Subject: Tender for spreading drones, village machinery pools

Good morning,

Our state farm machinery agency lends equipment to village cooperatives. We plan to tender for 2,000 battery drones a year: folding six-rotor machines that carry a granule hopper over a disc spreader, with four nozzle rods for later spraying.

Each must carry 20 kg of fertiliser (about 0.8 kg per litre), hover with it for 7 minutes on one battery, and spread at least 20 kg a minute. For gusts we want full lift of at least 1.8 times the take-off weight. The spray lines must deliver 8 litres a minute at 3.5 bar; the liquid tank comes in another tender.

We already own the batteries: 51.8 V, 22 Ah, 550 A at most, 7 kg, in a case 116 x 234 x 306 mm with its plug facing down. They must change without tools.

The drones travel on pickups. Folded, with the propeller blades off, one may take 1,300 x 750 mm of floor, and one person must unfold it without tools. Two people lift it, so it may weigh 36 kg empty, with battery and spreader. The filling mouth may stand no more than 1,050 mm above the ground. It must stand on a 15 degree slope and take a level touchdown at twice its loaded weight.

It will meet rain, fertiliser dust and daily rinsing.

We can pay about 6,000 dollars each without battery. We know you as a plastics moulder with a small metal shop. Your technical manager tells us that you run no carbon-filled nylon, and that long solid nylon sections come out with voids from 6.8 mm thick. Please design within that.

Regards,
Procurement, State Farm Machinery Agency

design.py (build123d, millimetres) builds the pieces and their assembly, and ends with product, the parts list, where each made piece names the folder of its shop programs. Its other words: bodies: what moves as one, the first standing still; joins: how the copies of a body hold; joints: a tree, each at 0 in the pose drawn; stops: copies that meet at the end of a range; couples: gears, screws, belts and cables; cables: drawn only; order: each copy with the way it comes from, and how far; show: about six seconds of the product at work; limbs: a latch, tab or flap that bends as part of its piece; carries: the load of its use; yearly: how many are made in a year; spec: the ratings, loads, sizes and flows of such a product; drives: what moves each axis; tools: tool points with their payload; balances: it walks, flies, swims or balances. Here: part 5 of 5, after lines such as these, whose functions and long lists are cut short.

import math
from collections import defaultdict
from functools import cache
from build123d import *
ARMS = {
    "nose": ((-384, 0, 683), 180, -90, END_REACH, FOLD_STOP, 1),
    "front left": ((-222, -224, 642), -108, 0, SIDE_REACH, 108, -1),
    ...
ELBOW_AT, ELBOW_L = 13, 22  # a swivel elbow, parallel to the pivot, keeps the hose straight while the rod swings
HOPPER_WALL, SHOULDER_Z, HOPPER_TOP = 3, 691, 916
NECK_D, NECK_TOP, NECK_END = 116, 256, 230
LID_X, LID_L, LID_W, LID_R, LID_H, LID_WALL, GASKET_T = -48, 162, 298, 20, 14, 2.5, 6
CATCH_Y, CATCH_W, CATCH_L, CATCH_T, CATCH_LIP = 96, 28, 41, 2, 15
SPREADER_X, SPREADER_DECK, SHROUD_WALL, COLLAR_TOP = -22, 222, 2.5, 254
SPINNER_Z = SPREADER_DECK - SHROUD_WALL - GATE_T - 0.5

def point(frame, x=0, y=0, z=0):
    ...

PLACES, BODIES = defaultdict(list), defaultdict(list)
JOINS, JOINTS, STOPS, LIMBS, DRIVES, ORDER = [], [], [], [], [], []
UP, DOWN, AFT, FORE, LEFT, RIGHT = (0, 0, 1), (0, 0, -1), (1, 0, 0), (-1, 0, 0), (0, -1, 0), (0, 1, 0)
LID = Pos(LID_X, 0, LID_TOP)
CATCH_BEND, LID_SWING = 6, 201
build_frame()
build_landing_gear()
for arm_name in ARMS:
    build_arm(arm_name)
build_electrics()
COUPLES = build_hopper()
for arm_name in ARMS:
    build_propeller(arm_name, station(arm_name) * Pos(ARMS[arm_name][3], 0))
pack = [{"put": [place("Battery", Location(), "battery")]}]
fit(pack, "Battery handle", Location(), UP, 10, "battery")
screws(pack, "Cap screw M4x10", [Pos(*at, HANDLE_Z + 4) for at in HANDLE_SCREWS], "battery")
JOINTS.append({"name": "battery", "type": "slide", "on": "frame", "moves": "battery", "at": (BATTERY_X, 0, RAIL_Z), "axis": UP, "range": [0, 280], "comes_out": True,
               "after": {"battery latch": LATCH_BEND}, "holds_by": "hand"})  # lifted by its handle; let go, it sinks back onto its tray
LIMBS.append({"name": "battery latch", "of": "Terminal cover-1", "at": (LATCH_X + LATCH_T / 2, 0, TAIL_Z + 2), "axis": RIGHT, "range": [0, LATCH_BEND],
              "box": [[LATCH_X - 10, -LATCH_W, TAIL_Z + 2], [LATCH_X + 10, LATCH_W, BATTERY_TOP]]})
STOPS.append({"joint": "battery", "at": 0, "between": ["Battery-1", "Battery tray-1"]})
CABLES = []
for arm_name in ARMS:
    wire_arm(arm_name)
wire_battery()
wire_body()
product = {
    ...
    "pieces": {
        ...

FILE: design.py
        "Cap screw M5x90": {"bought": "ISO4762 M5x90", "finish": "stainless steel"},
        "Tapping screw 2.9x9.5": {"bought": "TAPPING 2.9x9.5", "finish": "stainless steel"},
        "Tapping screw 3.9x13": {"bought": "TAPPING 3.9x13", "finish": "stainless steel"},
        "Locknut M3": {"bought": "ISO10511 M3", "finish": "stainless steel"},
        "Locknut M4": {"bought": "ISO10511 M4", "finish": "stainless steel"},
        "Locknut M5": {"bought": "ISO7040 M5", "finish": "stainless steel"},
        "Locknut M6": {"bought": "ISO7040 M6", "finish": "stainless steel"},
    },
    "bodies": dict(BODIES),
    "joins": JOINS,
    "joints": JOINTS,
    "stops": STOPS,
    "couples": COUPLES,
    "limbs": [{"name": f"{side} catch", "of": "Hopper lid-1", "at": point(LID, LID_L / 2 - CATCH_T / 2, s * CATCH_Y, -5), "axis": [0, -1, 0], "range": [0, CATCH_BEND],
               "box": [[LID_L / 2 - 4, s * CATCH_Y - CATCH_W / 2 - 1, -CATCH_L - 5], [LID_L / 2 + CATCH_LIP + 1, s * CATCH_Y + CATCH_W / 2 + 1, -5]]} for s, side in ((-1, "left"), (1, "right"))] + LIMBS,
    "drives": DRIVES,
    "tools": [{"on": "Hopper-1", "at": [SPREADER_X, 0, SHOULDER_Z], "payload_kg": 20}],
    "carries": [{"on": ["Hopper-1"], "newtons": 200}],
    "balances": True,  # it flies
    # Rails and what hangs on them
    #   51.8 V, 150 A in a loaded hover, 514 A for seconds: battery (550 A, cut off by its protection board), anti-spark socket (550 A peak),
    #     socket board, two 300 A terminals and two 16 mm2 leads a pole, distribution board
    #     six rotors, 24 A each in hover and 84 A at peak torque: XT90, twisted 2 x 6 mm2 loom, controller in the pod (120 A peak), three phases;
    #       no brakes or encoders, and no fuses, since a blown one would stop a rotor in flight
    #     two pumps with their own drivers, 3 A each, and the spreader controller with its disc motor, 3.5 A: 5 A fuse, XT30 and lead;
    #       the spreader's supply and signal end in one M12 plug
    #   7.4 V, 2 A: spreader controller to the gate servo
    #   12 V, 3 A and 5 V, 3 A: power module (5 A fuse, XT30) to flight controller, and from there, each on its own lead, both receivers,
    #     both radars, camera and flow meters; each lamp is fed by its pod's controller
    #   Signal leads run from the flight controller to every pod, pump and the spreader
    #   Stop: the radio disarms the motors, and unlatching and lifting the battery isolates the aircraft
    "cables": CABLES,
    "order": ORDER,
    "show": [
        {"move": {f"{arm} rotor": 180 * ARMS[arm][5] for arm in ARMS}, "seconds": 1.5, "steady": True},
        {"move": {f"{arm} rotor": 540 * ARMS[arm][5] for arm in ARMS} | {"gate": 90, "disc": 360}, "seconds": 1.5, "steady": True},
        {"move": {f"{arm} rotor": 900 * ARMS[arm][5] for arm in ARMS} | {"disc": 720}, "seconds": 1.5, "steady": True},
        {"move": {f"{arm} rotor": 1260 * ARMS[arm][5] for arm in ARMS} | {"gate": 0, "disc": 1080}, "seconds": 1.5, "steady": True},
    ],
    "spec": {
        "grams": 32000,  # an estimate: empty, with battery and spreader
        "volts": 51.8, "watts": 7800, "run_hours": 0.12,  # hovering with a full hopper
        "loads": [{"on": f"Motor mount-{k}", "newtons": 170, "way": UP} for k in (1, 2)],  # full thrust on an end arm and a side arm
        "flows": [
            {"of": "water", "bar": 3.5, "in": point(PLACES["Elbow body"][0], ELBOW_L - 3, 0, ELBOW_AT), "out": point(PLACES["Nozzle cap"][0], z=-27), "bore": 2.5},
            {"of": "granules", "bar": 0, "in": [SPREADER_X, 0, NECK_TOP], "out": [SPREADER_X + 42, 0, SPINNER_Z - 15], "open": {"gate": 90}, "shut": {"gate": 0}, "bore": 20},
        ],
    },
}
